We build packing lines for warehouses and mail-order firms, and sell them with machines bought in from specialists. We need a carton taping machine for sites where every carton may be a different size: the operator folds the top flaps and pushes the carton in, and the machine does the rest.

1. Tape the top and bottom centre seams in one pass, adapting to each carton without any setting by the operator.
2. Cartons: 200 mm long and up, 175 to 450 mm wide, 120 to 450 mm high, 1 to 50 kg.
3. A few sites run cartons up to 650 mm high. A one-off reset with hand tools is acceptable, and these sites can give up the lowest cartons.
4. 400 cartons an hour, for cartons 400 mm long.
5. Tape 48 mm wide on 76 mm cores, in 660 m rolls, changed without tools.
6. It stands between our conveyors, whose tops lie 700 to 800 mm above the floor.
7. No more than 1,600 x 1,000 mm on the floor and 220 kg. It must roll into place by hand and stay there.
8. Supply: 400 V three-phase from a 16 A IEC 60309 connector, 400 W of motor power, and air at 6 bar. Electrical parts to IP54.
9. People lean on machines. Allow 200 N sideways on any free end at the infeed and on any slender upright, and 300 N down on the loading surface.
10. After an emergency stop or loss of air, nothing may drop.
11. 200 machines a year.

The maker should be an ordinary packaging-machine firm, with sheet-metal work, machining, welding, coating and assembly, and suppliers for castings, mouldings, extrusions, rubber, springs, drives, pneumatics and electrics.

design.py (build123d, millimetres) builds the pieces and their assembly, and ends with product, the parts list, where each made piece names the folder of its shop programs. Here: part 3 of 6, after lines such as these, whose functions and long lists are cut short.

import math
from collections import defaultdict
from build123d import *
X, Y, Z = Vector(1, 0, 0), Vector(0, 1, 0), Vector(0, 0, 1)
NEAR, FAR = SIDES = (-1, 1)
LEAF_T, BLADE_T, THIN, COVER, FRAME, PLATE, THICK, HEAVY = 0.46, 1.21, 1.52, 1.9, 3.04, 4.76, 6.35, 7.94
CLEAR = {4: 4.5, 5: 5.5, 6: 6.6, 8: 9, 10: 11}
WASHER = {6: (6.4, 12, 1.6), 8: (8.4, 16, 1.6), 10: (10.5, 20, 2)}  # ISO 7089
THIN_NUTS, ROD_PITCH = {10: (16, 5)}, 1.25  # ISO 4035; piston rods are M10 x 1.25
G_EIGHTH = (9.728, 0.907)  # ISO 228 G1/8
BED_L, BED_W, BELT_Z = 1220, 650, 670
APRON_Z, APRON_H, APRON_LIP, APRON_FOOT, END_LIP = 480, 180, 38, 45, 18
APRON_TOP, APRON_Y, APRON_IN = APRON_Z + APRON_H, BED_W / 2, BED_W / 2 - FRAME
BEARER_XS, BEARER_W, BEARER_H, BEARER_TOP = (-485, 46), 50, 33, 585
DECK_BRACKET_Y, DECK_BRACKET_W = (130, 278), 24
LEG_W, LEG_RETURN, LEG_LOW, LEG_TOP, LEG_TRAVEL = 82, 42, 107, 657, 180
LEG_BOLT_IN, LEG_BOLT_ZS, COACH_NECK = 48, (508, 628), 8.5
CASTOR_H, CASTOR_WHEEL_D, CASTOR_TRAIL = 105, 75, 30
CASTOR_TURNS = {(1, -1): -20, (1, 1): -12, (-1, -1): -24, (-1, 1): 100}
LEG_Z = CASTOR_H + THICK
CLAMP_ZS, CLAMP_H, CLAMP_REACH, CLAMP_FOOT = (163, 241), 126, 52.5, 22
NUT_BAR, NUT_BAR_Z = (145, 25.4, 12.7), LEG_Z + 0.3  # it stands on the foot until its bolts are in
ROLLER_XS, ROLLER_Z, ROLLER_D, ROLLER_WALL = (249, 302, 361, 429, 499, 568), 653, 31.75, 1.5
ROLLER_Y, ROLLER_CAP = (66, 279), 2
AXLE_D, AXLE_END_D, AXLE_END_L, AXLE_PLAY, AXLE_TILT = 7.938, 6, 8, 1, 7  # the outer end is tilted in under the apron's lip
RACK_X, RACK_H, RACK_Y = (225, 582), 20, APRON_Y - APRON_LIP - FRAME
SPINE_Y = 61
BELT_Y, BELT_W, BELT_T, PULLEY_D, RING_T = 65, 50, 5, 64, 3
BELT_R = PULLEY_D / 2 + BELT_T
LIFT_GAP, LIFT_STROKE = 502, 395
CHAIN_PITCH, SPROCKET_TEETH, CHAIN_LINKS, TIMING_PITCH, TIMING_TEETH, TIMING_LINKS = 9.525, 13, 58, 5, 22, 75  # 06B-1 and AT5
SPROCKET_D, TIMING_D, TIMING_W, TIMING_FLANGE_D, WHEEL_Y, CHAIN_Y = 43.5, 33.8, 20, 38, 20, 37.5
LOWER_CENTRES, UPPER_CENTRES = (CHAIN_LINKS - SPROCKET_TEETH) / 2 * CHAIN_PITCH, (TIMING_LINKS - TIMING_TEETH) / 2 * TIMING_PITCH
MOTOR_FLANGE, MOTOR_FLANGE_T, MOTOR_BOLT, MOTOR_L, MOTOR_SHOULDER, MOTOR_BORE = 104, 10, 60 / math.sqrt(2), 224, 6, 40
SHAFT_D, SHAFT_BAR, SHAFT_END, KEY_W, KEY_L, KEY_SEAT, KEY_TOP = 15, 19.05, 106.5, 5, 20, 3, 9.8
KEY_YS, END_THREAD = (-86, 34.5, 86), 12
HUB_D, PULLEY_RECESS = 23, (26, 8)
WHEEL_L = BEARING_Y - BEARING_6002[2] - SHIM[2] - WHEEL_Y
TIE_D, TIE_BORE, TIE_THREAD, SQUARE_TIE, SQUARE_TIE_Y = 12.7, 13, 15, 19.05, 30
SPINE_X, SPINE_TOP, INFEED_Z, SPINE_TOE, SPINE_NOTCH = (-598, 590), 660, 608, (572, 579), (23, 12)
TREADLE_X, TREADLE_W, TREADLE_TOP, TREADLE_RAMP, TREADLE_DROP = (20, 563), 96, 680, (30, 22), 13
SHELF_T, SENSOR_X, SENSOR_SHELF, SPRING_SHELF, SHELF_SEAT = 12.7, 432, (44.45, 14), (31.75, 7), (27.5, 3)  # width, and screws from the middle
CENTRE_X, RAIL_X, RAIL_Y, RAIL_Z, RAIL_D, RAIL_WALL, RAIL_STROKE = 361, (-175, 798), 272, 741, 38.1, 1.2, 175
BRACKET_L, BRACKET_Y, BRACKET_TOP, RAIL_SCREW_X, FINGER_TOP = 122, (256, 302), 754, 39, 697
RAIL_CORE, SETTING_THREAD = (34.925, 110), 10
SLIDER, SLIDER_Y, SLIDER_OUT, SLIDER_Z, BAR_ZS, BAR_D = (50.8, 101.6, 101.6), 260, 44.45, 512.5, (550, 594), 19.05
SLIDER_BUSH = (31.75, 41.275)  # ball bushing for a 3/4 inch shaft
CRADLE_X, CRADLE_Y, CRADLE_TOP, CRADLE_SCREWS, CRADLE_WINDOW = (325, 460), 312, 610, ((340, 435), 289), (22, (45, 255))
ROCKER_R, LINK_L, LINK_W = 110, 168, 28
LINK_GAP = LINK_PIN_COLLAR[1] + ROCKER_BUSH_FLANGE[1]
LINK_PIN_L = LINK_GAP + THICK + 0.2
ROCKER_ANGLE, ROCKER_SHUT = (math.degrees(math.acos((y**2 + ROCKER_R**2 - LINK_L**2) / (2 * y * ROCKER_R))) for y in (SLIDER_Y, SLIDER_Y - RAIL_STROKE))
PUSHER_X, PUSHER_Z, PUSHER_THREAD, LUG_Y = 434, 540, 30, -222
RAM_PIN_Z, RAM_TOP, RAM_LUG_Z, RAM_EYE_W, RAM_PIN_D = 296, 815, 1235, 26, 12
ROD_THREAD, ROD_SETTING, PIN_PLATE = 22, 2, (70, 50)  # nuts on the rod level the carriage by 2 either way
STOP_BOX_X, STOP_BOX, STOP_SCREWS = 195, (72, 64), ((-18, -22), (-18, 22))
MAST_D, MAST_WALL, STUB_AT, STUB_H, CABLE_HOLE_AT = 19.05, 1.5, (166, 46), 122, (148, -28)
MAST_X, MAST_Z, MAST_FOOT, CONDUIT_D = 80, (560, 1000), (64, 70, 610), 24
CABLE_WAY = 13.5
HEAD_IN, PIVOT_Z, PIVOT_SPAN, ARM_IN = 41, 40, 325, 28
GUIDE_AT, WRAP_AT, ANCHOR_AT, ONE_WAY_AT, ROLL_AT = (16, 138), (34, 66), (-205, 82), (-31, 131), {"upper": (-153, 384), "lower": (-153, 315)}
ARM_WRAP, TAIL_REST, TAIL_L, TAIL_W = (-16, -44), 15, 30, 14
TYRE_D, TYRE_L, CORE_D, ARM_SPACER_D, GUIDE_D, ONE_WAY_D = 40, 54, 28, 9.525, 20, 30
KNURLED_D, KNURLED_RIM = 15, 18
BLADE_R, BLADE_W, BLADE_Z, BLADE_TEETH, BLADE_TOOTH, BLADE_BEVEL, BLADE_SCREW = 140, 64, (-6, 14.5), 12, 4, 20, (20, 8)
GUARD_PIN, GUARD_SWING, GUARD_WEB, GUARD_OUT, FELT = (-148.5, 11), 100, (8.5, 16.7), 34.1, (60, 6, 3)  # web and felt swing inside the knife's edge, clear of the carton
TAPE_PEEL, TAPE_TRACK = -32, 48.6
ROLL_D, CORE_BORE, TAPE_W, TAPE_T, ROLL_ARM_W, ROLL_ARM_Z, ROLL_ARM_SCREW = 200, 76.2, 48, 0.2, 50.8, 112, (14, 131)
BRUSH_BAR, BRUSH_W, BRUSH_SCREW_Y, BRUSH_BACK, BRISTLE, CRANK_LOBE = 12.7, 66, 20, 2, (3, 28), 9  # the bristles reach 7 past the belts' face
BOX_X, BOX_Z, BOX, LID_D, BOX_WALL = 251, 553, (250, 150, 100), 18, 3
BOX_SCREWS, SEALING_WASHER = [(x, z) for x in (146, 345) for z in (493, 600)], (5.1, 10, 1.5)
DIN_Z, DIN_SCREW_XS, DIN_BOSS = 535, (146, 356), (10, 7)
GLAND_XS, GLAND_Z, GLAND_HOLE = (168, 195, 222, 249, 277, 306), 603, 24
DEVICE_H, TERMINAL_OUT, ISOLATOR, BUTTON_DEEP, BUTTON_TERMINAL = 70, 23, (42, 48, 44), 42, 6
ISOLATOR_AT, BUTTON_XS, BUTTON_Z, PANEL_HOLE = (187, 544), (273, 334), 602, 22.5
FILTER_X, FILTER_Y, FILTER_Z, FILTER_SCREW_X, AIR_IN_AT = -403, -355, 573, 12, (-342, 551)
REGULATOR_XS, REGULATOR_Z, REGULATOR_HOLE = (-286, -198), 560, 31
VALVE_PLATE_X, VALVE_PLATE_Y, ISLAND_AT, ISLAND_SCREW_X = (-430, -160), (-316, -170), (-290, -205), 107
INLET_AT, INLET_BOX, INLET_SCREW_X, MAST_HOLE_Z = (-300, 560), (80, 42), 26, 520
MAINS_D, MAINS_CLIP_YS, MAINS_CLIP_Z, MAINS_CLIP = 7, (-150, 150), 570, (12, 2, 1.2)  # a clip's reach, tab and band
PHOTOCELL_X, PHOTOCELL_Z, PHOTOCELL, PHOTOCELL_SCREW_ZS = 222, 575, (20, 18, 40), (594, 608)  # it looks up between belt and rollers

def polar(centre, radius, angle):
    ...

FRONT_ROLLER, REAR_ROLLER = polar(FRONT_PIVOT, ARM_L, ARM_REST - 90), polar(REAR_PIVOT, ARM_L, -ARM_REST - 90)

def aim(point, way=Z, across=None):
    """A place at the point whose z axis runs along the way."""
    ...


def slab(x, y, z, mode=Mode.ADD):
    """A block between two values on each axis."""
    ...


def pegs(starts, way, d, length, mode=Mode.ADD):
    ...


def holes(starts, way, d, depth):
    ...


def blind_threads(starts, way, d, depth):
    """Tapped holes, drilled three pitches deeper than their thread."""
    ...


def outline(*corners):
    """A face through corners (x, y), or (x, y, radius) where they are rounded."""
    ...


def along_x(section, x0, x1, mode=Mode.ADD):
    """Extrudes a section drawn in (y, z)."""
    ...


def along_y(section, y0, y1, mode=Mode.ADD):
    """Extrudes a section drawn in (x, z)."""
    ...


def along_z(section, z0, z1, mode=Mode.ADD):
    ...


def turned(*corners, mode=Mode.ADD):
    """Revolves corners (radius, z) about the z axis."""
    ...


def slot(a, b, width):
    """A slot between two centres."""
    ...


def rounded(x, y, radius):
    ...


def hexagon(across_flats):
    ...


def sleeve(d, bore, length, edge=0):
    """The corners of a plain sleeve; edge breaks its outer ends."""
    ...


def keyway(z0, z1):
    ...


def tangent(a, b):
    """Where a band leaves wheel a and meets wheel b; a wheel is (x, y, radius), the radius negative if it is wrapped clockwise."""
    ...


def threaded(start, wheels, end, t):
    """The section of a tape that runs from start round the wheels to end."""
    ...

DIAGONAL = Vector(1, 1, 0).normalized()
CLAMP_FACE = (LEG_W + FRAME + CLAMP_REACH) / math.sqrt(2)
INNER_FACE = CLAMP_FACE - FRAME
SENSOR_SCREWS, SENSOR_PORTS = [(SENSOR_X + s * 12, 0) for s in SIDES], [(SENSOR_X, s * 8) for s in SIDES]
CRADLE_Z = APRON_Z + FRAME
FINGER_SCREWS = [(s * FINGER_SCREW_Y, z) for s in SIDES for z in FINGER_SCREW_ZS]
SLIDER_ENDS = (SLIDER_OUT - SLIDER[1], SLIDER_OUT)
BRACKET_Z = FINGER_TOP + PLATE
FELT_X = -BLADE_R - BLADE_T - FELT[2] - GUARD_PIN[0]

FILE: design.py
def make_castor_fork():
    axle = CASTOR_WHEEL_D / 2
    with BuildPart() as fork:
        for y in (-17.5, 15):
            along_y(outline((-20, 92), (-16, 66, 30), (CASTOR_TRAIL - 6, axle - 11, 10), (CASTOR_TRAIL + 11, axle - 9, 9), (CASTOR_TRAIL + 9, 66, 4), (58, 68), (58, 77), (22, 92)), y, y + 2.5)
        along_y(outline((18, 92), (22, 92), (58, 77), (58, 74.4), (18, 89.5)), -17.5, 17.5)
        turned((6.1, 88.1), (24, 88.1), (25, 92), (25, 95), (22, 97.9), (6.1, 97.9))
        along_y(outline((40, 83), (42, 90), (52, 87), (52, 78)), -8, 8)  # release tab
        along_y(outline((54, 76), (62, 74), (64, 66), (72, 65, 6), (82, 52, 4), (90, 51), (90, 48.5), (80.5, 49.5, 5), (71, 62.5, 4), (62, 63.5), (60, 72), (54, 74)), -16, 16)
        pegs([(CASTOR_TRAIL, -25, axle)], Y, 8, 48)
        for y in (-22.5, 17.5):
            extrude(Plane.XZ.offset(-y) * Pos(CASTOR_TRAIL, axle) * hexagon(13), amount=5, dir=Y)
    return fork.part


def make_castor_wheel():
    r = CASTOR_WHEEL_D / 2
    half = [(4.1, 14.8), (9, 14.8), (10, 8), (r - 11, 8), (r - 10, 12.5), (r, 12.5, 5)]
    with BuildPart() as wheel:
        turned(*half, *[(c[0], -c[1], *c[2:]) for c in half[::-1]])
    return wheel.part


# ---------------------------------------------------------------- bought: drives

MOTOR_NECK, MOTOR_BODY, TERMINAL_BOX = -62, -176, ((50, 84), (-35, 35), (-170, -76))
MOTOR_GLAND = (68, 13, -76)


def make_gearmotor_case():
    """The flange's face is z = 0, the shaft points along +z, and the terminal box along +x."""
    half, (x, y, z) = MOTOR_FLANGE / 2, TERMINAL_BOX
    with BuildPart() as case:
        along_z(rounded((-half, half), (-half, half), 8), -MOTOR_FLANGE_T, 0)
        turned((0, -MOTOR_FLANGE_T), (50, -MOTOR_FLANGE_T), (50, -48), (51, -48), (51, MOTOR_NECK), (50, MOTOR_NECK), (50, MOTOR_BODY), (0, MOTOR_BODY))
        with Locations((0, 0, (MOTOR_NECK + MOTOR_BODY) / 2 - 2)):
            with PolarLocations(53, 29, start_angle=40, angular_range=290):  # fins
                Box(10, 3, MOTOR_NECK - MOTOR_BODY - 4)
        along_x(rounded(y, z, 5), 36, x[1] - 3)
        along_x(rounded((y[0] + 9, y[1] - 9), z, 3), x[1] - 3, x[1])
        pegs([(x[1] - 3, a * (y[1] - 4.5), b) for a in SIDES for b in (z[0] + 6, z[1] - 6)], X, 7, 2.5)
        holes([(a * MOTOR_BOLT, b * MOTOR_BOLT, 0) for a in SIDES for b in SIDES], -Z, CLEAR[8], MOTOR_FLANGE_T)
        holes([(0, 0, 0)], -Z, SHAFT_BAR + 0.1, 30)
    return case.part


def make_gearmotor_cowl():
    with BuildPart() as cowl:
        turned((0, -MOTOR_L), (44, -MOTOR_L, 10), (63, 16 - MOTOR_L, 14), (63, MOTOR_BODY), (48, MOTOR_BODY), (48, MOTOR_BODY - 2), (57, MOTOR_BODY - 2), (57, 18 - MOTOR_L), (43, 2 - MOTOR_L), (0, 2 - MOTOR_L))
        for k in range(4):  # flats
            extrude(Plane.XY.offset(-MOTOR_L) * Rot(0, 0, 90 * k) * outline((59.5, -40), (70, -40), (70, 40), (59.5, 40)), amount=MOTOR_L + MOTOR_BODY, dir=Z, mode=Mode.SUBTRACT)
        with BuildSketch(Plane.XY.offset(-MOTOR_L)):  # grille
            for r in (38, 29, 20, 11):
                Circle(r)
                Circle(r - 5, mode=Mode.SUBTRACT)
            with PolarLocations(22, 8):
                Rectangle(40, 3.5, mode=Mode.SUBTRACT)
        extrude(amount=2, mode=Mode.SUBTRACT)
        with Locations((0, 0, MOTOR_BODY - 6)):
            with PolarLocations(63, 4, start_angle=45):
                Cylinder(3.5, 5, rotation=(0, 90, 0))
    return cowl.part


def make_gearmotor_gland():
    with BuildPart() as gland:
        along_z(hexagon(22), 0, 5)
        turned((0, 5), (9, 5), (9, 8), (11, 8), (11, 19), (8, 24), (0, 24))
        holes([(0, 0, 0)], Z, 7, 24)
    return gland.part


MOTOR_TIP = MOTOR_SHOULDER + WHEEL_L


def make_gearmotor_shaft():
    with BuildPart() as shaft:
        turned((0, -29.9), (SHAFT_BAR / 2, -29.9), (SHAFT_BAR / 2, MOTOR_SHOULDER), (SHAFT_D / 2, MOTOR_SHOULDER), (SHAFT_D / 2, MOTOR_TIP - 0.5), (0, MOTOR_TIP - 0.5))
        z = MOTOR_SHOULDER + KEY_YS[1] - WHEEL_Y
        along_x(slot((0, z - (KEY_L - KEY_W) / 2), (0, z + (KEY_L - KEY_W) / 2), KEY_W), SHAFT_D / 2 - KEY_SEAT, SHAFT_D / 2, Mode.SUBTRACT)
        blind_threads([(0, 0, MOTOR_TIP - 0.5)], -Z, 6, 12)
    return shaft.part


TIMING_BELT_Y = (WHEEL_Y + 2, WHEEL_Y + 2 + TIMING_W)


def make_timing_pulley():
    flange, wide = TIMING_FLANGE_D / 2, TIMING_W + 2.5
    with BuildPart() as pulley:
        turned(*sleeve(TIMING_D, SHAFT_D, wide))
        with Locations((0, 0, wide / 2)):
            with PolarLocations(TIMING_D / 2, TIMING_TEETH):
                Box(2.2, 3, wide, mode=Mode.SUBTRACT)
        turned((SHAFT_D / 2, 0), (flange, 0), (flange, 1.5), (HUB_D / 2, 1.5), (HUB_D / 2, wide), (flange, wide), (flange, wide + 1), (HUB_D / 2, wide + 1), (HUB_D / 2, WHEEL_L), (SHAFT_D / 2, WHEEL_L))
        keyway(0, WHEEL_L)
    return pulley.part


def make_sprocket():
    pitch_r = CHAIN_PITCH / 2 / math.sin(math.pi / SPROCKET_TEETH)
    with BuildPart() as sprocket:
        with BuildSketch(Plane.XY.offset(CHAIN_Y - WHEEL_Y - 2.65)):
            Circle(SPROCKET_D / 2)
            with PolarLocations(pitch_r, SPROCKET_TEETH):
                Circle(3.2, mode=Mode.SUBTRACT)
                with Locations((2, 0)):
                    Trapezoid(8.4, 4, 75, rotation=90, mode=Mode.SUBTRACT)
        extrude(amount=5.3)
        pegs([(0, 0, 0)], Z, HUB_D, WHEEL_L)
        holes([(0, 0, 0)], Z, SHAFT_D, WHEEL_L)
        keyway(0, WHEEL_L)
    return sprocket.part


def band(span, d, t, y0, y1):
    """An endless band round two wheels, at the origin and at -span."""
    along_y(slot((-span, 0), (0, 0), d + 2 * t), y0, y1)
    along_y(slot((-span, 0), (0, 0), d), y0, y1, Mode.SUBTRACT)


def make_toothed_belt():
    with BuildPart() as belt:
        band(UPPER_CENTRES, TIMING_D, 1.5, *TIMING_BELT_Y)
    return belt.part


def make_chain():
    with BuildPart() as chain:
        band(LOWER_CENTRES, SPROCKET_D, 2.2, CHAIN_Y - 5.5, CHAIN_Y + 5.5)
        for s in SIDES:
            band(LOWER_CENTRES, SPROCKET_D - 12, 8.2, *sorted((CHAIN_Y + s * 2.9, CHAIN_Y + s * 5.5)))
    return chain.part


def make_rough_top_belt(span):  # cross ribs for its rough top
    with BuildPart() as belt:
        with BuildSketch(Plane.XZ):
            loop = slot((-span, 0), (0, 0), 2 * BELT_R)
            add(loop)
            add(slot((-span, 0), (0, 0), PULLEY_D), mode=Mode.SUBTRACT)
            rim = loop.faces()[0].outer_wire()
            count = round(rim.length / 9)
            with Locations(*[Pos(rim @ (k / count)) * Rot(0, 0, X.get_signed_angle(rim % (k / count), Z)) for k in range(count)]):
                Polygon((-4, 0), (0, -0.8), (4, 0), (0, 0.8), align=None, mode=Mode.SUBTRACT)
        extrude(amount=-BELT_W)
    return belt.part


RAM_H, RAM_SHOULDER = RAM_TOP - RAM_PIN_Z, RAM_LUG_Z - RAM_PIN_Z - THIN_NUTS[10][1] - ROD_SETTING
RAM_PORT = (20, 0, 32)


def make_lift_barrel():
    """Origin: the eye."""
    with BuildPart() as barrel:
        along_y(outline((-14, -14, 12), (14, -14, 12), (14, 20), (-14, 20)), -RAM_EYE_W / 2, RAM_EYE_W / 2)
        turned((0, 20), (21, 20), (21, 44), (19, 44), (19, RAM_H - 41), (21, RAM_H - 41), (21, RAM_H - 21), (15, RAM_H - 21), (15, RAM_H), (0, RAM_H))
        holes([RAM_PORT], X, 16, 2)
        holes([RAM_PORT], -X, G_EIGHTH[0], 7)
        for s in SIDES:  # flats on the upper cap
            slab((-21, 21), (s * 19.1, s * 21), (RAM_H - 41, RAM_H - 21), Mode.SUBTRACT)
        holes([(0, -21, RAM_H - 31)], Y, 8, 4)  # the open upper port
        holes([(0, -RAM_EYE_W / 2, 0)], Y, RAM_PIN_D, RAM_EYE_W)
        holes([(0, 0, 50)], Z, 32, LIFT_STROKE + 20)
        holes([(0, 0, 50)], Z, 12.1, RAM_H)
    return barrel.part


def make_piston_rod(piston, shoulder):
    end = shoulder + ROD_THREAD
    with BuildPart() as rod:
        turned((0, piston), (15.95, piston), (15.95, piston + 20), (6, piston + 20), (6, shoulder), (5, shoulder), (5, end), (0, end))
    return rod.part


def make_lift_rod():
    return make_piston_rod(50 + LIFT_STROKE, RAM_SHOULDER)


PUSHER_PORTS, PUSHER_REACH = [(20, 0, 12), (20, 0, 236)], CRADLE_Y - PLATE - LUG_Y + 13


def make_rail_barrel():
    """Origin: its rear mounting face."""
    neck = PUSHER_THREAD / 2
    with BuildPart() as barrel:
        turned((0, -13.5), (neck, -13.5), (neck, 0), (19, 0), (19, 22), (17, 22), (17, 225), (19, 225), (19, 247), (neck, 247), (neck, 265), (0, 265))
        pegs(PUSHER_PORTS, -X, 15, 8)
        holes(PUSHER_PORTS, -X, G_EIGHTH[0], 7)
        holes([(0, 0, 25)], Z, 32, RAIL_STROKE + 20)
        holes([(0, 0, 25)], Z, 12.1, 240)
    return barrel.part


def make_rail_rod():
    return make_piston_rod(25 + RAIL_STROKE, PUSHER_REACH - ROD_THREAD)


# ---------------------------------------------------------------- bought: tape head parts


def make_tape_roll():
    with BuildPart() as roll:
        turned(*sleeve(ROLL_D, CORE_BORE, TAPE_W))
    return roll.part


def wheel(centre, d, sense):
    return (*centre, sense * (d + TAPE_T) / 2)


TAPE_WHEELS = [wheel(ONE_WAY_AT, ONE_WAY_D, 1), wheel(GUIDE_AT, GUIDE_D, -1), wheel(WRAP_AT, TIE_D, -1), wheel((ARM_WRAP[0], ARM_WRAP[1] + PIVOT_Z), KNURLED_D, 1), wheel(FRONT_ROLLER, TYRE_D, -1)]
TAPE_KNEE = tuple((a + 3 * b) / 4 for a, b in zip(*tangent(*TAPE_WHEELS[2:4])))


def make_tape_run(level):
    """The roll's outer turn, and the tape that peels back off it, adhesive toward the cartons."""
    (x, z), r = ROLL_AT[level], ROLL_D / 2
    with BuildPart() as tape:
        along_y(threaded(polar((x, z), r + TAPE_T / 2, TAPE_PEEL), TAPE_WHEELS[:3], TAPE_KNEE, TAPE_T), -TAPE_W / 2, TAPE_W / 2)
        pegs([(x, -TAPE_W / 2, z)], Y, ROLL_D + 2 * TAPE_T, TAPE_W)
        holes([(x, -TAPE_W / 2, z)], Y, ROLL_D, TAPE_W)
    return tape.part


def make_tape_end():
    with BuildPart() as tape:
        along_y(threaded(TAPE_KNEE, TAPE_WHEELS[3:], (FRONT_ROLLER[0] + TYRE_D / 2, FRONT_ROLLER[1] - 7), TAPE_T), -TAPE_W / 2, TAPE_W / 2)
    return tape.part


def make_brush():
    """Origin: on top of its bar. The bristles hang behind the bar, and are free to bend along their whole length."""
    (thick, long), half = BRISTLE, BRUSH_BAR / 2
    with BuildPart() as brush:
        along_y(outline((half, 0), (half, BRUSH_BACK), (-half, BRUSH_BACK), (-half, 8), (-half - thick - 3, 8), (-half - thick - 3, 0)), -BRUSH_W / 2, BRUSH_W / 2)
        slab((-half - thick - 3, -half - 1), (-BRUSH_W / 2, BRUSH_W / 2), (0, BRUSH_BACK), Mode.SUBTRACT)
        with Locations((-half - 2 - thick / 2, 0, BRUSH_BACK - long / 2)):
            with GridLocations(1, BRUSH_W / 14, 1, 14):
                Box(thick, BRUSH_W / 14 - 1.5, long)
        holes([(0, s * BRUSH_SCREW_Y, 0) for s in SIDES], Z, CLEAR[4], BRUSH_BACK)
    return brush.part


GUARD_COIL_R = BLADE_Z[1] - GUARD_PIN[1] + 0.35
GUARD_LEGS = [(-BLADE_R + 3 - GUARD_PIN[0], 3, GUARD_COIL_R), (FELT_X - THIN - 0.4, -3, 2 - GUARD_WEB[1])]


def make_guard_spring():
    """A torsion spring on the guard's pin, as it lies in the knife."""
    with BuildPart() as spring:
        pegs([(0, -3.4, 0)], Y, 2 * GUARD_COIL_R + 0.7, 6.8)
        for root, tip in zip([Vector(0, 3, GUARD_COIL_R - 0.05), Vector(0.3 - GUARD_COIL_R, -3, -1.4)], map(Vector, GUARD_LEGS)):
            pegs([root], tip - root, 0.6, (tip - root).length)
        holes([(0, -3.4, 0)], Y, 2 * GUARD_COIL_R - 0.7, 6.8)
    return spring.part


# ---------------------------------------------------------------- bought: electrics. Panel parts stand on their panel and point along +z

LID_SCREWS = [(a * (BOX[0] / 2 - 9), b * (BOX[1] / 2 - 9)) for a in SIDES for b in SIDES]


def on_box(x, z, depth=0):
    return x - BOX_X, z - BOX_Z, depth


DIN_SEATS = [on_box(x, DIN_Z, BOX_WALL + DIN_BOSS[1]) for x in DIN_SCREW_XS]


def box_shell(z0, z1, floor):
    w, h = BOX[0] / 2, BOX[1] / 2
    along_z(rounded((-w, w), (-h, h), 7), z0, z1)
    along_z(rounded((BOX_WALL - w, w - BOX_WALL), (BOX_WALL - h, h - BOX_WALL), 4), *((z0 + BOX_WALL, z1) if floor else (z0, z1 - BOX_WALL)), Mode.SUBTRACT)
    pegs([(x, y, z0) for x, y in LID_SCREWS], Z, 13, z1 - z0)


def make_control_box():
    deep = BOX[2] - LID_D
    with BuildPart() as box:
        box_shell(0, deep, True)
        with BuildSketch(Plane.XY.offset(deep)):  # a rim under the lid
            RectangleRounded(BOX[0] + 1.6, BOX[1] + 1.6, 7.8)
            RectangleRounded(BOX[0], BOX[1], 7, mode=Mode.SUBTRACT)
        extrude(amount=-10)
        holes([(x, y, deep) for x, y in LID_SCREWS], -Z, 4, 14)
        pegs(DIN_SEATS, -Z, *DIN_BOSS)
        holes(DIN_SEATS, -Z, 4, 8)
        holes([on_box(*spot) for spot in BOX_SCREWS], Z, CLEAR[5], BOX_WALL)
        holes([on_box(x, GLAND_Z) for x in GLAND_XS], Z, 16.3, BOX_WALL)
    return box.part


def make_control_lid():
    with BuildPart() as lid:
        box_shell(0, LID_D, False)
        fillet(lid.faces().sort_by(Axis.Z)[-1].outer_wire().edges(), 2)
        chamfer(lid.faces().sort_by(Axis.Z)[0].outer_wire().edges(), 0.8)
        holes([(x, y, 0) for x, y in LID_SCREWS], Z, CLEAR[4], LID_D)
        holes([(x, y, LID_D) for x, y in LID_SCREWS], -Z, 8.5, 3)
        holes([on_box(*spot, LID_D) for spot in [ISOLATOR_AT, *[(x, BUTTON_Z) for x in BUTTON_XS]]], -Z, PANEL_HOLE, BOX_WALL)
    return lid.part


def make_din_rail():  # EN 60715, 35 x 7.5
    half = [(12.5, 1), (12.5, 7.5), (17.5, 7.5), (17.5, 6.5), (13.5, 6.5), (13.5, 0)]
    with BuildPart() as rail:
        along_x(outline(*half, *[(-y, z) for y, z in half[::-1]]), BOX_WALL + 1 - BOX[0] / 2, BOX[0] / 2 - BOX_WALL - 1)
        holes([(x - BOX_X, 0, 0) for x in DIN_SCREW_XS], Z, CLEAR[4], 1)
    return rail.part


def make_rail_device(wide, deep, poles):
    """Terminals, fuses, a contactor, a relay or a transformer; each clips onto the DIN rail."""
    half = DEVICE_H / 2
    with BuildPart() as device:
        along_x(outline((-half, 0), (half, 0), (half, 32), (22, 32), (22, deep), (-22, deep), (-22, 32), (-half, 32)), -wide / 2, wide / 2)
        for s in SIDES:
            along_x(outline((s * 17.6, 0), (s * 19, 0), (s * 19, -3), (s * 17.6, -3), (s * 17, -1.05), (s * 17.6, -1.05)), -wide / 2, wide / 2)
            holes([((k + 0.5) * wide / poles - wide / 2, s * 28, 32) for k in range(poles)], -Z, 4.5, 4)
    return device.part


def make_isolator():
    wide, high, deep = ISOLATOR
    with BuildPart() as switch:
        along_z(rounded((-wide / 2, wide / 2), (-high / 2, high / 2), 3), -deep, 0)
        holes([(0, 0, 0)], -Z, 22, 12)
    return switch.part


def make_isolator_plate():
    with BuildPart() as plate:
        along_z(rounded((-32, 32), (-33, 33), 3), 0, 8)
        turned((0, -13), (11, -13), (11, 0), (30, 0), (30, 28), (28, 28), (28, 12), (0, 12))
        holes([(0, 0, 12)], -Z, 8.1, 16)
        holes([(0, 0, -4)], Z, 14, 5)
        for turn in (-25, 15, 150):  # padlock windows
            extrude(Plane.XY.offset(17) * Rot(0, 0, turn) * rounded((-4, 4), (27, 31), 0.5), amount=7, dir=Z, mode=Mode.SUBTRACT)
    return plate.part


def make_isolator_knob():
    with BuildPart() as knob:
        turned((0, -3.9), (6.9, -3.9), (6.9, 0.9), (4, 0.9), (4, 12.1), (27.6, 12.1), (27.6, 30), (25, 30), (25, 22), (0, 22))
        along_z(outline((-34, -2, 1.5), (-6, -7, 8), (26, -5), (26, 5), (-6, 7, 8), (-34, 2, 1.5)), 30, 44)
        along_z(outline((-26, -4), (-6, -7, 8), (26, -5), (26, 5), (-6, 7, 8), (-26, 4)), 22, 30)
    return knob.part


BUTTON_TRAVEL, STOP_TRAVEL = 3, 5


def make_button_body():
    """A one-piece push button with its legend plate; two terminals lie in its back."""
    with BuildPart() as body:
        along_z(rounded((-15, 15), (-39, 15), 1), 0, 1.5)
        turned((0, -BUTTON_DEEP), (10, -BUTTON_DEEP), (10, -13), (11, -13), (11, 0), (14.5, 0), (14.5, 9), (13.5, 12), (11.7, 12), (11.7, 3), (4.1, 3), (4.1, -2), (6.1, -2), (6.1, -4 - BUTTON_TRAVEL), (0, -4 - BUTTON_TRAVEL))
        holes([(0, 0, 0)], Z, 8.2, 3)
        holes([(0, s * BUTTON_TERMINAL, -BUTTON_DEEP) for s in SIDES], Z, 3, 6)
    return body.part


def make_button_cap():
    with BuildPart() as cap:
        turned((0, -4), (6, -4), (6, -2), (4, -2), (4, 3.2 + BUTTON_TRAVEL), (11.5, 3.2 + BUTTON_TRAVEL), (11.5, 14, 1.5), (0, 14))
    return cap.part


STOP_GLAND = (8, STOP_BOX[0] / 2 + 22, 15)


def make_stop_base():
    half = STOP_BOX[0] / 2
    with BuildPart() as base:
        along_z(rounded((-half, half), (-half, half), 5), 0, 15)
        for y in ((-half, 3 - half), (half - 3, half)):
            slab((-8, 24), y, (15, 28))
        holes([(8, -half, 15)], Y, 20, 0.6)  # knock-out
        for y in (-18, -6, 6, 18):  # ribbed recesses
            slab((half - 0.8, half), (y - 5, y + 5), (3, 11), Mode.SUBTRACT)
        pegs([(STOP_GLAND[0], half, STOP_GLAND[2])], Y, 20, STOP_GLAND[1] - half)
        holes([STOP_GLAND], -Y, 5, 20)
        holes([(x, y, 0) for x, y in STOP_SCREWS], Z, 4, 10)
    return base.part


def make_stop_lid():
    half, high = STOP_BOX[0] / 2, STOP_BOX[1]
    with BuildPart() as lid:
        extrude(Plane.XY.offset(15) * rounded((-half, half), (-half, half), 5), amount=high - 15, taper=2)
        fillet(lid.faces().sort_by(Axis.Z)[-1].edges(), 3)
        along_z(rounded(*[(-half - 0.3, half + 0.3)] * 2, 5.3), 15, 22)  # skirt
        slab((3 - half + 2, half - 5), (3 - half + 2, half - 5), (15, high - 20), Mode.SUBTRACT)
        for y in ((-half - 1, 3 - half), (half - 3, half + 1)):
            slab((-8, 24), y, (15, 28), Mode.SUBTRACT)
        turned((0, high), (15, high), (14, high + 16), (0, high + 16))
        holes([(0, 0, high + 16)], -Z, 10.1, 16)
        holes([(0, 0, high)], -Z, 14.2, 3 + STOP_TRAVEL)
    return lid.part


def make_stop_mushroom():
    high = STOP_BOX[1]
    with BuildPart() as mushroom:
        turned((0, high - 3), (7, high - 3), (7, high), (5, high), (5, high + 22), (14.3, high + 22), (14.3, high + 15), (15.5, high + 15), (19.5, high + 40, 3), (12, high + 45), (0, high + 45))
        with Locations((0, 0, high + 38)):
            with PolarLocations(20, 12):  # grip flutes
                Cylinder(1.8, 14, mode=Mode.SUBTRACT)
    return mushroom.part


INLET_CORNERS = [(a * (INLET_BOX[0] / 2 - 8), b * (INLET_BOX[0] / 2 - 8)) for a in SIDES for b in SIDES]
INLET_FLANGE, INLET_BACK = 5, 22


def make_inlet_box():
    half, deep = INLET_BOX[0] / 2, INLET_BOX[1]
    with BuildPart() as box:
        along_z(rounded((-half, half), (-half, half), 6), 0, deep)
        along_z(rounded(*[(BOX_WALL - half, half - BOX_WALL)] * 2, 3), BOX_WALL, deep, Mode.SUBTRACT)
        pegs([(x, y, 0) for x, y in INLET_CORNERS], Z, 13, deep)
        holes([(x, y, deep) for x, y in INLET_CORNERS], -Z, 4, 14)
        holes([(0, 0, 0)], Z, 16.3, BOX_WALL)
        holes([(s * INLET_SCREW_X, 0, 0) for s in SIDES], Z, CLEAR[5], BOX_WALL)
    return box.part


def make_mains_inlet():  # IEC 60309, 16 A, 3P+E, earth at 6 h
    half = INLET_BOX[0] / 2
    with BuildPart() as inlet:
        along_z(rounded((-half, half), (-half, half), 6), 0, INLET_FLANGE)
        turned((0, -INLET_BACK), (20, -INLET_BACK), (20, 0), (24.5, 0), (24.5, 38), (0, 38))
        holes([(0, 0, 38)], -Z, 44, 37)
        slab((-2.5, 2.5), (-27.5, -23), (INLET_FLANGE, 38))  # key
        pegs([(*polar((0, 0), 21.5 / 2, angle), 1) for angle in (0, 90, 180)], Z, 5, 36)
        pegs([(0, -21.5 / 2, 1)], Z, 7, 36)
        holes([(x, y, 0) for x, y in INLET_CORNERS], Z, CLEAR[4], INLET_FLANGE)
    return inlet.part


def make_cable_clip():
    """Origin: under its screw; the cable runs along y."""
    reach, tab, band = MAINS_CLIP
    with BuildPart() as clip:
        slab((-5, reach), (-5, 5), (0, tab))
        pegs([(reach, -5, MAINS_D / 2 + band + 0.1)], Y, MAINS_D + 2 * band, 10)
        holes([(reach, -5, MAINS_D / 2 + band + 0.1)], Y, MAINS_D, 10)
        holes([(0, 0, 0)], Z, CLEAR[4], tab)
    return clip.part


def make_photocell():
    """Origin: its lower edge on the side plate."""
    wide, deep, high = PHOTOCELL
    with BuildPart() as cell:
        along_z(rounded((-wide / 2, wide / 2), (0, deep), 2), 0, high)
        holes([(s * 4.5, deep / 2, high) for s in SIDES], -Z, 7, 1)  # lenses
        holes([(0, 0, z - PHOTOCELL_Z) for z in PHOTOCELL_SCREW_ZS], Y, CLEAR[4], deep)
        holes([(0, deep / 2, 0)], Z, 4, 6)
    return cell.part


def make_conduit_end():
    grip = MAST_D / 2 - 0.25
    with BuildPart() as end:
        ribs = [(CONDUIT_D / 2 - (k % 4 > 1), 1.75 * (k // 2 + k % 2)) for k in range(48)]
        turned((grip, 0), *ribs, (CABLE_WAY / 2, 42), (CABLE_WAY / 2, 40), (grip, 40))
    return end.part


def make_mast_bush():
    grip = MAST_D / 2 - MAST_WALL + 0.2
    with BuildPart() as bush:
        turned((CABLE_WAY / 2, -8), (grip - 0.5, -8), (grip, -6), (grip, 0), (MAST_D / 2, 0), (MAST_D / 2, 2), (CABLE_WAY / 2, 2))
    return bush.part


def make_earth_lug():
    with BuildPart() as lug:
        along_z(slot((0, 0), (5, 0), 9), 0, 0.8)
        pegs([(8, 0, 2.4)], X, 4.8, 10)
        holes([(0, 0, 0)], Z, 5.3, 0.8)
    return lug.part


# ---------------------------------------------------------------- bought: air. The filter unit's origin is on its port line

FILTER_STAND = -FILTER_Y - APRON_Y
SHUT_OFF_X = -52


def make_filter_body():
    with BuildPart() as body:
        along_z(rounded((-20, 20), (-20, 20), 4), -21, 21)
        slab((-20, 20), (0, FILTER_STAND), (-8, 8))
        along_z(rounded((SHUT_OFF_X - 20, SHUT_OFF_X + 20), (-14, 14), 3), -18, 18)
        pegs([(SHUT_OFF_X - 28, 0, 0)], X, 18, 108)
        pegs([(0, -20, 0)], -Y, 14, 6)
        pegs([(SHUT_OFF_X, 0, 18)], Z, 16, 9)
        holes([(s * FILTER_SCREW_X, FILTER_STAND, 0) for s in SIDES], -Y, 5, 10)
    return body.part


def make_filter_knob():
    with BuildPart() as knob:
        turned((0, 21), (19, 21), (19, 30), (15, 32), (15, 42), (16, 42), (15, 73, 3), (0, 73))
        with Locations((0, 0, 58)):
            with PolarLocations(16, 12):
                Cylinder(1.5, 30, mode=Mode.SUBTRACT)
    return knob.part


def make_filter_bowl():
    with BuildPart() as bowl:
        turned((0, -85), (2.5, -85), (2.5, -78), (5, -78), (5, -70), (15, -68, 7), (16, -21), (14, -21), (13, -66, 5), (0, -67))
    return bowl.part


def make_filter_element():
    with BuildPart() as element:
        turned((0, -42), (11, -42), (11, -40), (8, -39), (8, -21), (0, -21))
    return element.part


def make_gauge_case():
    with BuildPart() as case:
        turned((0, 0), (21, 0, 4), (21, 25), (18.5, 25), (18.5, 21), (0, 21))
    return case.part


def make_gauge_dial():
    with BuildPart() as dial:
        turned(*sleeve(37, 0, 2))
        with Locations((0, 0, 2)):
            with PolarLocations(15, 11, start_angle=-45, angular_range=297):
                Box(4, 0.7, 0.6, mode=Mode.SUBTRACT)
            with Locations(Rot(0, 0, 225) * Pos(4, 0, 0.4)):
                Box(20, 1.2, 0.8)
    return dial.part


def make_shut_off_knob():
    with BuildPart() as knob:
        turned((0, 0), (14, 0), (14, 14), (13, 26, 2), (0, 26))
        along_z(outline((-5, 0), (-3, -24, 2), (3, -24, 2), (5, 0)), 4, 10)
        slab((-4, 4), (-16, 16), (10, 28))
    return knob.part


def make_silencer():
    with BuildPart() as silencer:
        along_z(hexagon(13), -14, 0)
        turned((0, -38), (3, -38), (3, -33), (5, -33), (6, -14), (0, -14))
    return silencer.part


def make_air_elbow(knee, tip, d):
    """A push-in elbow: it starts at the origin."""
    knee, tip = Vector(knee), Vector(tip)
    with BuildPart() as elbow:
        pegs([(0, 0, 0)], knee, d, knee.length)
        with Locations(knee):
            Sphere(d / 2 + 0.6)
        pegs([knee], tip - knee, d - 0.6, (tip - knee).length)
        holes([tip], knee - tip, d - 7, 8)
    return elbow.part


OUT_ELBOW, IN_ELBOW = ((14, 0, 0), (26, 16, -14), 13), ((-10, 0, 0), (-14, -20, -40), 15)


REGULATOR_PORTS = [(s * 10, 0, -FRAME - 42) for s in SIDES]


def make_regulator():
    with BuildPart() as regulator:
        along_z(rounded((-20, 20), (-20, 20), 4), -FRAME - 42, -FRAME)
        turned((0, -FRAME), (15, -FRAME), (15, 14), (13, 14), (13, 17), (14.5, 17), (13.5, 40, 2), (0, 40))
        with Locations((0, 0, 30)):
            with PolarLocations(15, 10):
                Cylinder(1.6, 24, mode=Mode.SUBTRACT)
        holes(REGULATOR_PORTS, Z, G_EIGHTH[0], 8)
    return regulator.part


def make_push_in_fitting():
    with BuildPart() as fitting:
        pegs([(0, 0, 0)], -Z, G_EIGHTH[0], 5.5)
        along_z(hexagon(13), 0, 7)
        pegs([(0, 0, 7)], Z, 11, 3)
        holes([(0, 0, 10)], -Z, 6, 9)
        holes([(0, 0, -5.5)], Z, 4, 7)
    return fitting.part


THROTTLE_L = 24


def make_throttle():  # meters from its thread to its tube: the exhaust on the rail cylinder, the supply on the lift valve
    with BuildPart() as throttle:
        pegs([(0, 0, 0)], -Z, G_EIGHTH[0], 5.5)
        along_z(hexagon(13), 0, 7)
        pegs([(0, 0, 7)], Z, 12, THROTTLE_L - 7)
        pegs([(0, 0, 11)], X, 7, 12)
        holes([(0, 0, THROTTLE_L)], -Z, 6, 9)
        holes([(0, 0, -5.5)], Z, 4, THROTTLE_L)
    return throttle.part


BLOCKER_L, BLOCKER_TUBE, BLOCKER_PILOT, BLOCKER_GAUGE, SWITCH_H = 28, (9, 0, -22), (15, -18, 0), (15, 0, 9), 36


def make_blocking_valve():
    """On a lift cylinder's port, along +x. Air enters freely, and leaves through its throttle only while its pilot is fed."""
    with BuildPart() as valve:
        pegs([(0, 0, 0)], -X, G_EIGHTH[0], 5.5)
        pegs([(0, 0, 0)], X, 14, 3)
        slab((3, BLOCKER_L), (-9, 9), (-9, 9))
        pegs([(BLOCKER_L, 0, 0)], X, 8, 4)
        for port, way, d in ((BLOCKER_TUBE, Z, 6), (BLOCKER_PILOT, Y, 4)):
            pegs([port], way, d + 5, 14)
            holes([port], way, d, 9)
        holes([BLOCKER_GAUGE], -Z, G_EIGHTH[0], 7)
        holes([(-5.5, 0, 0)], X, 4, 12)
    return valve.part


def make_port_plug():
    with BuildPart() as plug:
        pegs([(0, 0, 0)], -Z, G_EIGHTH[0], 5.5)
        along_z(hexagon(13), 0, 5)
    return plug.part


def make_pressure_switch():
    with BuildPart() as switch:
        add(make_port_plug())
        pegs([(0, 0, 5)], Z, 19, SWITCH_H - 5)
        holes([(0, 0, SWITCH_H)], -Z, 4, 6)
    return switch.part


def make_panel_nut():
    with BuildPart() as nut:
        turned(*sleeve(42, 30, 9, 1))
        with Locations((0, 0, 6)):
            with PolarLocations(21.5, 12):
                Cylinder(2.2, 8, mode=Mode.SUBTRACT)
    return nut.part


ISLAND_TOP_XS = (AIR_IN_AT[0], *[x + s * 10 for x in REGULATOR_XS for s in SIDES])
ISLAND_TOP = [(x - ISLAND_AT[0], -15, 36) for x in ISLAND_TOP_XS]
ISLAND_END, ISLAND_LIFT = [(125, y, 13) for y in (-16.5, -5.5, 5.5, 16.5)], [((60, 22, 13), Y), ((-115, 8, 13), -X)]
ISLAND_PILOTS = [((80, 32, 13), Y), ((-125, -8, 13), -X)]
ISLAND_BLOCKS, ISLAND_H, COIL_H = [31 * k - 78 for k in range(6)], 56, 30  # enabling valve, sockets, two timers, lift valve, rail valve
ISLAND_COILS = [(ISLAND_BLOCKS[k], 8, ISLAND_H) for k in (0, 4)]
ISLAND_SOCKETS = [(ISLAND_BLOCKS[1] + x, y, ISLAND_H + 10) for x, y in ((0, 0), (-7, 14), (7, 14))]


def make_valve_island():
    with BuildPart() as island:
        slab((-115, 115), (-22, 22), (0, 26))
        for x in ISLAND_BLOCKS:
            along_z(rounded((x - 14.5, x + 14.5), (-6, 22), 2), 26, ISLAND_H)
        pegs([(x, 8, ISLAND_H) for x in ISLAND_BLOCKS[2:4]], Z, 16, 12)  # the timers' knobs
        for ports, way, d in ((ISLAND_TOP, -Z, 13), (ISLAND_END, -X, 10), (ISLAND_SOCKETS, -Z, 11), *[([port], -way, 9) for port, way in ISLAND_PILOTS]):
            pegs(ports, way, d, 10)
            holes(ports, way, d - 5, 9)
        for port, way in ISLAND_LIFT:
            holes([port], -way, G_EIGHTH[0], 7)
        holes([(s * ISLAND_SCREW_X, 0, 0) for s in SIDES], Z, CLEAR[5], 26)
    return island.part

def make_valve_coil():  # it plugs into the island
    with BuildPart() as coil:
        along_z(rounded((-14, 14), (-11, 11), 3), 0, COIL_H - 8)
        pegs([(0, 0, COIL_H)], -Z, 12, 8)
    return coil.part


SENSOR_H, SENSOR_TRAVEL = 28, TREADLE_DROP  # it switches after 3, and the rest is overtravel


def make_sensor_valve():
    with BuildPart() as valve:
        along_z(rounded((-17, 17), (-15, 15), 2), 0, SENSOR_H)
        ports = [(x - SENSOR_X, y, -SHELF_T) for x, y in SENSOR_PORTS]
        pegs(ports, Z, 10, SHELF_T)
        holes(ports, Z, 6, 9)
        holes([(x - SENSOR_X, y, 0) for x, y in SENSOR_SCREWS], Z, 4, 10)
        holes([(0, 0, SENSOR_H)], -Z, 8.1, 8)
        holes([(0, 0, SENSOR_H - 8)], -Z, 11.1, 3 + SENSOR_TRAVEL)
    return valve.part


def make_sensor_plunger():
    top = TREADLE_TOP - PLATE - FRAME - TREADLE_DROP + SENSOR_TRAVEL - 0.5 - INFEED_Z - SHELF_T
    with BuildPart() as plunger:
        turned((0, SENSOR_H - 11), (5.5, SENSOR_H - 11), (5.5, SENSOR_H - 8), (4, SENSOR_H - 8), (4, top, 2), (0, top))
    return plunger.part


# ---------------------------------------------------------------- layout: each copy's place, body and step of assembly

places, bodies = defaultdict(list), defaultdict(list, stand=[], frame=[])
joins, joints, stops, loops, couples, springs, followers, cables, drives = ([] for _ in range(9))
SCREW_KINDS = {"Button screw": "ISO7380", "Cap screw": "ISO4762", "Sunk screw": "ISO10642"}


def listed(vector):
    return [round(v, 4) for v in Vector(vector)]


def join(kind, first, *others):
    joins.extend([first, other, kind] for other in others)


class Bench:
    """The steps that build one group, in that group's own coordinates."""

    def __init__(self, name, body, base=Location()):
        self.name, self.body, self.base, self.steps = name, body, base, []

    def aside(self, name, body=None, base=Location()):
        return Bench(f"{self.name}: {name}", body or self.body, self.base * base)

    def point(self, *point):
        return listed((self.base * Pos(Vector(*point))).position)

    def way(self, way):
        return listed((self.base * Pos(Vector(way))).position - self.base.position)

    def place(self, piece, spot, body=None):
        places[piece].append(self.base * spot)
        name = f"{piece}-{len(places[piece])}"
        bodies[body or self.body].append(name)
        return name

    def step(self, names, way=None, travel=150, path=None, **words):
        if path:
            words["path"] = [self.way(move) for move in path]
        elif way is not None:
            words.update({"from": self.way(way), "travel": travel})
        self.steps.append({"put": list(names), **words})
        return names[0] if len(names) == 1 else names

    def put(self, piece, *spots, body=None, **how):
        return self.step([self.place(piece, spot, body) for spot in spots], **how)

    def unit(self, *parts, **how):
        """The parts of one bought unit, each (piece, place, body)."""
        return self.step([self.place(*part) for part in parts], **how)

    def stack(self, piece, points, way, across=None, travel=30, **how):
        """Round pieces that come in along their own axis."""
        return self.put(piece, *[aim(point, way, across) for point in points], way=way, travel=travel, **how)

    def screws(self, kind, d, length, points, way, washer=False, body=None, path=None):
        """Those without a lock nut go in with medium threadlocker, as do castor stems and the tape heads' thin nuts."""
        if washer:
            self.stack(f"Washer M{d}", points, way, body=body, travel=5)
            points = [Vector(point) + way * WASHER[d][2] for point in points]
        return self.stack(f"{kind} M{d}x{length}", points, way, body=body, travel=length + 2, path=path)

    def nuts(self, d, points, way, across=None, **how):
        return self.stack(f"Lock nut M{d}", points, way, across, **{"travel": 2 * d, **how})

    def clinch(self, d, sheet, points, way):
        for point in points:
            join("press", sheet, self.stack(f"Clinch nut M{d}", [point], way, travel=5))

    def take(self, group, **how):
        self.steps.append({"group": group.name, "steps": group.steps})
        self.step([f"@{group.name}"], **how)

    def joint(self, name, kind, at, axis, on=None, moves=None, **words):
        joints.append({"name": name, "type": kind, "on": on or self.body, "moves": moves or name, "at": self.point(at), "axis": self.way(axis), **words})

    def loop(self, first, second, at, axis):
        """Closes a linkage."""
        loops.append({"between": [first, second], "at": self.point(at), "axis": self.way(axis)})

    def spring(self, copy, first, a, second, b):
        springs.append({"copy": copy, "from": [first, self.point(a)], "to": [second, self.point(b)]})


def stop(joint, ends, *between):
    stops.extend({"joint": joint, "at": end, "between": list(between)} for end in ends)


def flat(point, y=0):
    """A point of the side view, at depth y."""
    return Vector(point[0], y, point[1])


def half_turn(side):
    """Leaves what stands on the far side, and turns what stands on the near side half round."""
    return Rot(0, 0, 0 if side == FAR else 180)


SIDE_NAME = {NEAR: "near", FAR: "far"}


def lay_earth_stud(bench, outside, inward, lead, **how):
    """A screw through masked sheet, with a lug whose wire leaves along lead."""
    bench.screws("Button screw", 5, 12, [outside], -inward)
    bench.stack("Earth lug", [outside + inward * FRAME], inward, lead, **how)
    bench.nuts(5, [outside + inward * (FRAME + 0.8)], inward, inward.cross(lead), **how)


def lay_bed(machine):
    bed = machine.aside("bed")
    bearers = bed.put("Bearer", *[Pos(x, 0, BEARER_TOP) for x in BEARER_XS], way=Z)
    for side in SIDES:
        for x, bearer in zip(BEARER_XS, bearers):
            join("weld", bearer, bed.put("Deck bracket", Pos(x, 0, BEARER_TOP) * half_turn(side) * Pos(0, DECK_BRACKET_Y[0], 0), way=Z))
    racks = {}
    for side in SIDES:  # MIG fillets
        apron = bed.put(f"{SIDE_NAME[side].title()} apron", Pos(0, side * APRON_Y, APRON_Z) * half_turn(-side), way=side * Y)
        racks[side] = bed.put("Roller rack", Pos(0, side * (RACK_Y + FRAME / 2) - FRAME / 2, APRON_TOP), way=Z)
        join("weld", apron, *bearers, racks[side])
        if side == NEAR:
            bed.clinch(5, apron, [flat(spot, -APRON_IN) for spot in BOX_SCREWS], Y)
    flange = BEARER_XS[1] - BEARER_W / 2
    bed.stack("Cable clip", [(flange + FRAME, y, MAINS_CLIP_Z) for y in MAINS_CLIP_YS], X, -Z, path=[X * 10, -Z * 60])
    bed.screws("Button screw", 4, 12, [(flange, y, MAINS_CLIP_Z) for y in MAINS_CLIP_YS], -X)
    bed.nuts(4, [(flange + FRAME + MAINS_CLIP[1], y, MAINS_CLIP_Z) for y in MAINS_CLIP_YS], X, path=[X * 16, -Z * 60])
    machine.take(bed, way=Z)
    return racks


def lay_leg(machine, end, side):
    name = f"{'infeed' if end > 0 else 'exit'} {SIDE_NAME[side]}"
    turn = {(-1, -1): 0, (1, -1): 90, (1, 1): 180, (-1, 1): 270}[end, side]
    leg = machine.aside(f"{name} leg", base=Pos(end * (BED_L / 2 + FRAME), side * (APRON_Y + FRAME), 0) * Rot(0, 0, turn))
    swivel, rolling = f"{name} castor", f"{name} wheel"
    foot = leg.put("Foot", Pos(0, 0, CASTOR_H), body="stand", way=Z)
    nut = leg.put("Weld nut", Pos(LEG_W / 2, LEG_W / 2, LEG_Z), body="stand", way=Z)
    inner = leg.put("Inner leg", Pos(0, 0, LEG_Z), body="stand", way=Z)
    join("weld", foot, nut, inner)
    leg.put("Nut bar", aim(DIAGONAL * (INNER_FACE - FRAME) + Z * NUT_BAR_Z, -DIAGONAL, Z), way=Z, travel=400)
    outer = leg.aside("outer leg")
    tube, clamp = outer.put("Outer leg", Pos(), way=Z), outer.put("Leg clamp", Pos(0, 0, sum(CLAMP_ZS) / 2), way=DIAGONAL)
    join("weld", tube, clamp)
    leg.take(outer, way=Z, travel=400)
    bolts = leg.screws("Hexagon bolt", 10, 20, [DIAGONAL * CLAMP_FACE + Z * z for z in CLAMP_ZS], DIAGONAL, washer=True)
    fork = Pos(LEG_W / 2, LEG_W / 2, 0) * Rot(0, 0, CASTOR_TURNS[end, side] - turn)
    hub = fork * aim((CASTOR_TRAIL, 0, CASTOR_WHEEL_D / 2), Y)
    leg.unit(("Castor stem", fork, "stand"), ("Castor fork", fork, swivel), ("Castor wheel", hub, rolling), way=-Z)
    if (end, side) == (1, NEAR):
        leg.joint("bed height", "slide", (LEG_W / 2, LEG_W / 2, CLAMP_ZS[1]), Z, on="stand", moves="frame", range=[0, LEG_TRAVEL], holds_by=[inner, clamp])
        stop("bed height", [0], inner, bolts[0])
        stop("bed height", [LEG_TRAVEL], inner, bolts[1])
    leg.joint(swivel, "hinge", fork.position + Z * 93, Z, on="stand")
    leg.joint(rolling, "hinge", hub.position, Plane(hub).z_dir, on=swivel)
    machine.take(leg, way=Vector(end, side, 0).normalized(), travel=200)
    corner = Bench("", "frame", leg.base)
    for way, along in ((-Y, X), (-X, Y)):
        heads = [along * LEG_BOLT_IN + Z * z for z in LEG_BOLT_ZS]
        corner.stack("Coach bolt", heads, way, Z)
        corner.nuts(8, [head - way * 2 * FRAME for head in heads], -way, along, path=[-way * 15, along * 45, -way * 45, -Z * 220])
    machine.steps += corner.steps


def bushed(bench, body, piece, spot, bushes):
    """A rocker or link with its bushes pressed in; a bush is (place of its flange, way)."""
    group = bench.aside(body, body)
    plate = group.put(piece, spot, way=Z)
    for point, way in bushes:
        join("press", plate, group.stack("Rocker bush", [point], way))
    return group


def lay_centring_unit(machine):
    unit = machine.aside("centring unit", base=Pos(CENTRE_X, 0, 0))
    unit.put("Cradle", Pos(0, 0, CRADLE_Z), way=Z)
    rocker_z = CRADLE_Z + PLATE + LINK_GAP
    link_z = rocker_z + THICK + LINK_GAP
    unit.stack("Link pin", [(0, 0, CRADLE_Z + PLATE)], Z)
    unit.take(bushed(unit, "rocker", "Rocker", Pos(0, 0, rocker_z) * Rot(0, 0, 90 - ROCKER_ANGLE), [((0, 0, rocker_z), -Z)]), way=Z)
    unit.screws("Button screw", 8, 30, [(0, 0, CRADLE_Z + PLATE + LINK_PIN_L)], Z, washer=True)
    unit.nuts(8, [(0, 0, CRADLE_Z)], -Z)
    unit.joint("rocker", "hinge", (0, 0, rocker_z), Z, range=[math.floor(ROCKER_ANGLE - ROCKER_SHUT), 0])
    guides = unit.aside("guides")
    guides.put("Guide bar", *[aim((0, PLATE - CRADLE_Y, z), Y) for z in BAR_ZS], way=Z)
    tips = {}
    for side in SIDES:
        rail, link = f"{SIDE_NAME[side]} rail", f"{SIDE_NAME[side]} link"
        slider = guides.aside(rail, rail, half_turn(side))
        block = slider.put("Slider", Pos(0, SLIDER_Y, SLIDER_Z), way=Z)
        for end, y in zip(SIDES, SLIDER_ENDS):  # with retaining compound
            join("glue", block, *slider.stack("Slider bush", [(0, SLIDER_Y + y - end * SLIDER_BUSH[1], z) for z in BAR_ZS], end * Y, travel=50))
        tip = Vector(*polar((0, 0), ROCKER_R, 90 - ROCKER_ANGLE), link_z)
        pin = Vector(0, SLIDER_Y, link_z)
        slider.stack("Link pin", [(0, SLIDER_Y, SLIDER_Z)], -Z)
        slider.take(bushed(slider, link, "Centring link", aim(tip, Z, pin - tip), [(tip, -Z), (pin + Z * THICK, Z)]), way=-Z)
        slider.screws("Button screw", 8, 25, [(0, SLIDER_Y, SLIDER_Z - LINK_PIN_L)], -Z, washer=True)
        slider.joint(rail, "slide", (0, SLIDER_Y, BAR_ZS[0]), -Y, on="frame", range=[0, RAIL_STROKE])
        slider.joint(link, "hinge", pin, Z)
        slider.loop(link, "rocker", tip, Z)
        guides.take(slider, way=side * Y, travel=260)
        tips[side] = tip
    seats = [Vector(s * tips[s].X, s * tips[s].Y, rocker_z + THICK) for s in SIDES]
    unit.stack("Link pin", seats, Z, body="rocker")
    unit.take(guides, way=Z)
    for side in SIDES:
        unit.screws("Button screw", 8, 16, [(0, side * CRADLE_Y, z) for z in BAR_ZS], side * Y)
    unit.screws("Button screw", 8, 20, [seat + Z * LINK_PIN_L for seat in seats], Z, washer=True, body="rocker")
    mount = aim((PUSHER_X - CENTRE_X, CRADLE_Y - PLATE, PUSHER_Z), -Y, X)
    barrel, rod = unit.unit(("Rail cylinder", mount), ("Rail piston rod", mount, "near rail"), path=[-Y * 15, X * 80])
    unit.stack("Cylinder nut", [(PUSHER_X - CENTRE_X, CRADLE_Y, PUSHER_Z)], Y)
    unit.stack("Throttle", [(mount * Pos(port)).position for port in PUSHER_PORTS], X, Z)
    unit.put("Rod nut", aim((PUSHER_X - CENTRE_X, LUG_Y, PUSHER_Z), Y), body="near rail", way=-Y, travel=24)
    stop("near rail", [0, RAIL_STROKE], barrel, rod)
    drives.append({"joint": "near rail", "by": [barrel, rod], "rated": 345, "peak": 415, "speed": 300})  # it closes the rails by pulling, at 5 and 6 bar
    machine.take(unit, way=X, travel=420)
    for x, end in zip(CRADLE_SCREWS[0], SIDES):
        for side in SIDES:
            machine.screws("Button screw", 8, 20, [(x, side * CRADLE_SCREWS[1], APRON_Z)], -Z)
            machine.nuts(8, [(x, side * CRADLE_SCREWS[1], CRADLE_Z + PLATE)], Z, path=[Z * 13, end * X * 60, -side * Y * 40, -Z * 150])


def lay_rail(machine, side):
    name = f"{SIDE_NAME[side]} rail"
    rail = machine.aside(name, name, Pos(CENTRE_X, 0, 0) * half_turn(side))
    fingers = rail.put("Finger", *[Pos(s * (SLIDER[0] + THICK) / 2 - THICK / 2, SLIDER_Y, FINGER_TOP) for s in SIDES], way=Z)
    plate = rail.put("Finger plate", Pos(0, RAIL_Y, FINGER_TOP), way=Z)
    join("weld", plate, *fingers, rail.put("Rail bracket", Pos(0, RAIL_Y, BRACKET_Z), way=Z))  # TIG, in a jig
    rail.put("Rail saddle", Pos(0, RAIL_Y, BRACKET_Z + PLATE), way=Z)
    tube = rail.put("Rail", Pos(0, RAIL_Y, RAIL_Z) * Rot(0, 0 if side == FAR else 180, 0), way=Z)
    join("glue", tube, rail.put("Rail core", Pos(0, RAIL_Y + (RAIL_D - RAIL_CORE[0]) / 2 - RAIL_WALL, RAIL_Z) * Rot(0, 0 if side == FAR else 180, 0), way=side * X, travel=520))
    rail.screws("Button screw", 8, 30, [(s * RAIL_SCREW_X, BRACKET_Y[1], RAIL_Z) for s in SIDES], Y, washer=True)
    for end, x in zip(SIDES, RAIL_X):
        join("press", tube, rail.stack("Rail plug", [(side * (x - CENTRE_X), RAIL_Y, RAIL_Z)], side * end * X))
    machine.take(rail, way=Z, travel=200)
    face, out = SLIDER[0] / 2 + THICK, -side * X  # the bolts go in from the side that the cylinder leaves free
    if side == NEAR:
        machine.put("Rod lug", Pos(CENTRE_X + face, -SLIDER_Y, PUSHER_Z), body=name, path=[-Y * 14, X * 72, Y * 40, -Z * 200])
        machine.stack("Rod nut", [(PUSHER_X, LUG_Y - PLATE, PUSHER_Z)], -Y, body=name, path=[-Y * 12, X * 50, -Z * 200])
    spots, lug = [Vector(CENTRE_X, side * SLIDER_Y + y, z) for y, z in FINGER_SCREWS], PLATE * (side == NEAR)
    machine.screws("Cap screw", 8, 80 if lug else 75, [spot + out * (face + lug) for spot in spots], out, body=name, path=[out * (150 if lug else 85), -side * Y * 60, -Z * 200])
    machine.nuts(8, [spot - out * face for spot in spots], -out, Z, body=name, path=[-out * 12.5, -side * Y * 60, -Z * 200])


def lay_rollers(machine, racks, plates):
    for side in SIDES:
        for k, x in enumerate(ROLLER_XS):
            name = f"{SIDE_NAME[side]} roller {k + 1}"
            roller = machine.aside(name, name, Pos(x, 0, ROLLER_Z) * half_turn(side))
            axle = roller.put("Roller axle", aim((0, SPINE_Y + AXLE_PLAY - AXLE_END_L, 0), Y), body="frame", way=Z)
            tube = roller.put("Infeed roller", aim((0, ROLLER_Y[0], 0), Y), way=Y, travel=260)
            for end, y in zip(SIDES, ROLLER_Y):
                join("press", tube, roller.stack("Roller end", [(0, y, 0)], end * Y))
            roller.joint(name, "hinge", (0, sum(ROLLER_Y) / 2, 0), side * Y, on="frame")
            join("rests", axle, racks[side], plates[side])
            tilt = {"at": roller.point(0, APRON_Y - APRON_LIP + 1.5, 3), "axis": roller.way(-X), "angle": AXLE_TILT}
            machine.take(roller, turn=tilt, path=[Vector(0, *polar((0, 0), 5, 90 + side * (90 - AXLE_TILT))), Z * 60])


def bearing(bench, size, spot, inner_body, outer_body, way):
    return bench.unit((f"Bearing {size} inner", spot, inner_body), (f"Bearing {size} outer", spot, outer_body), way=way, travel=30)
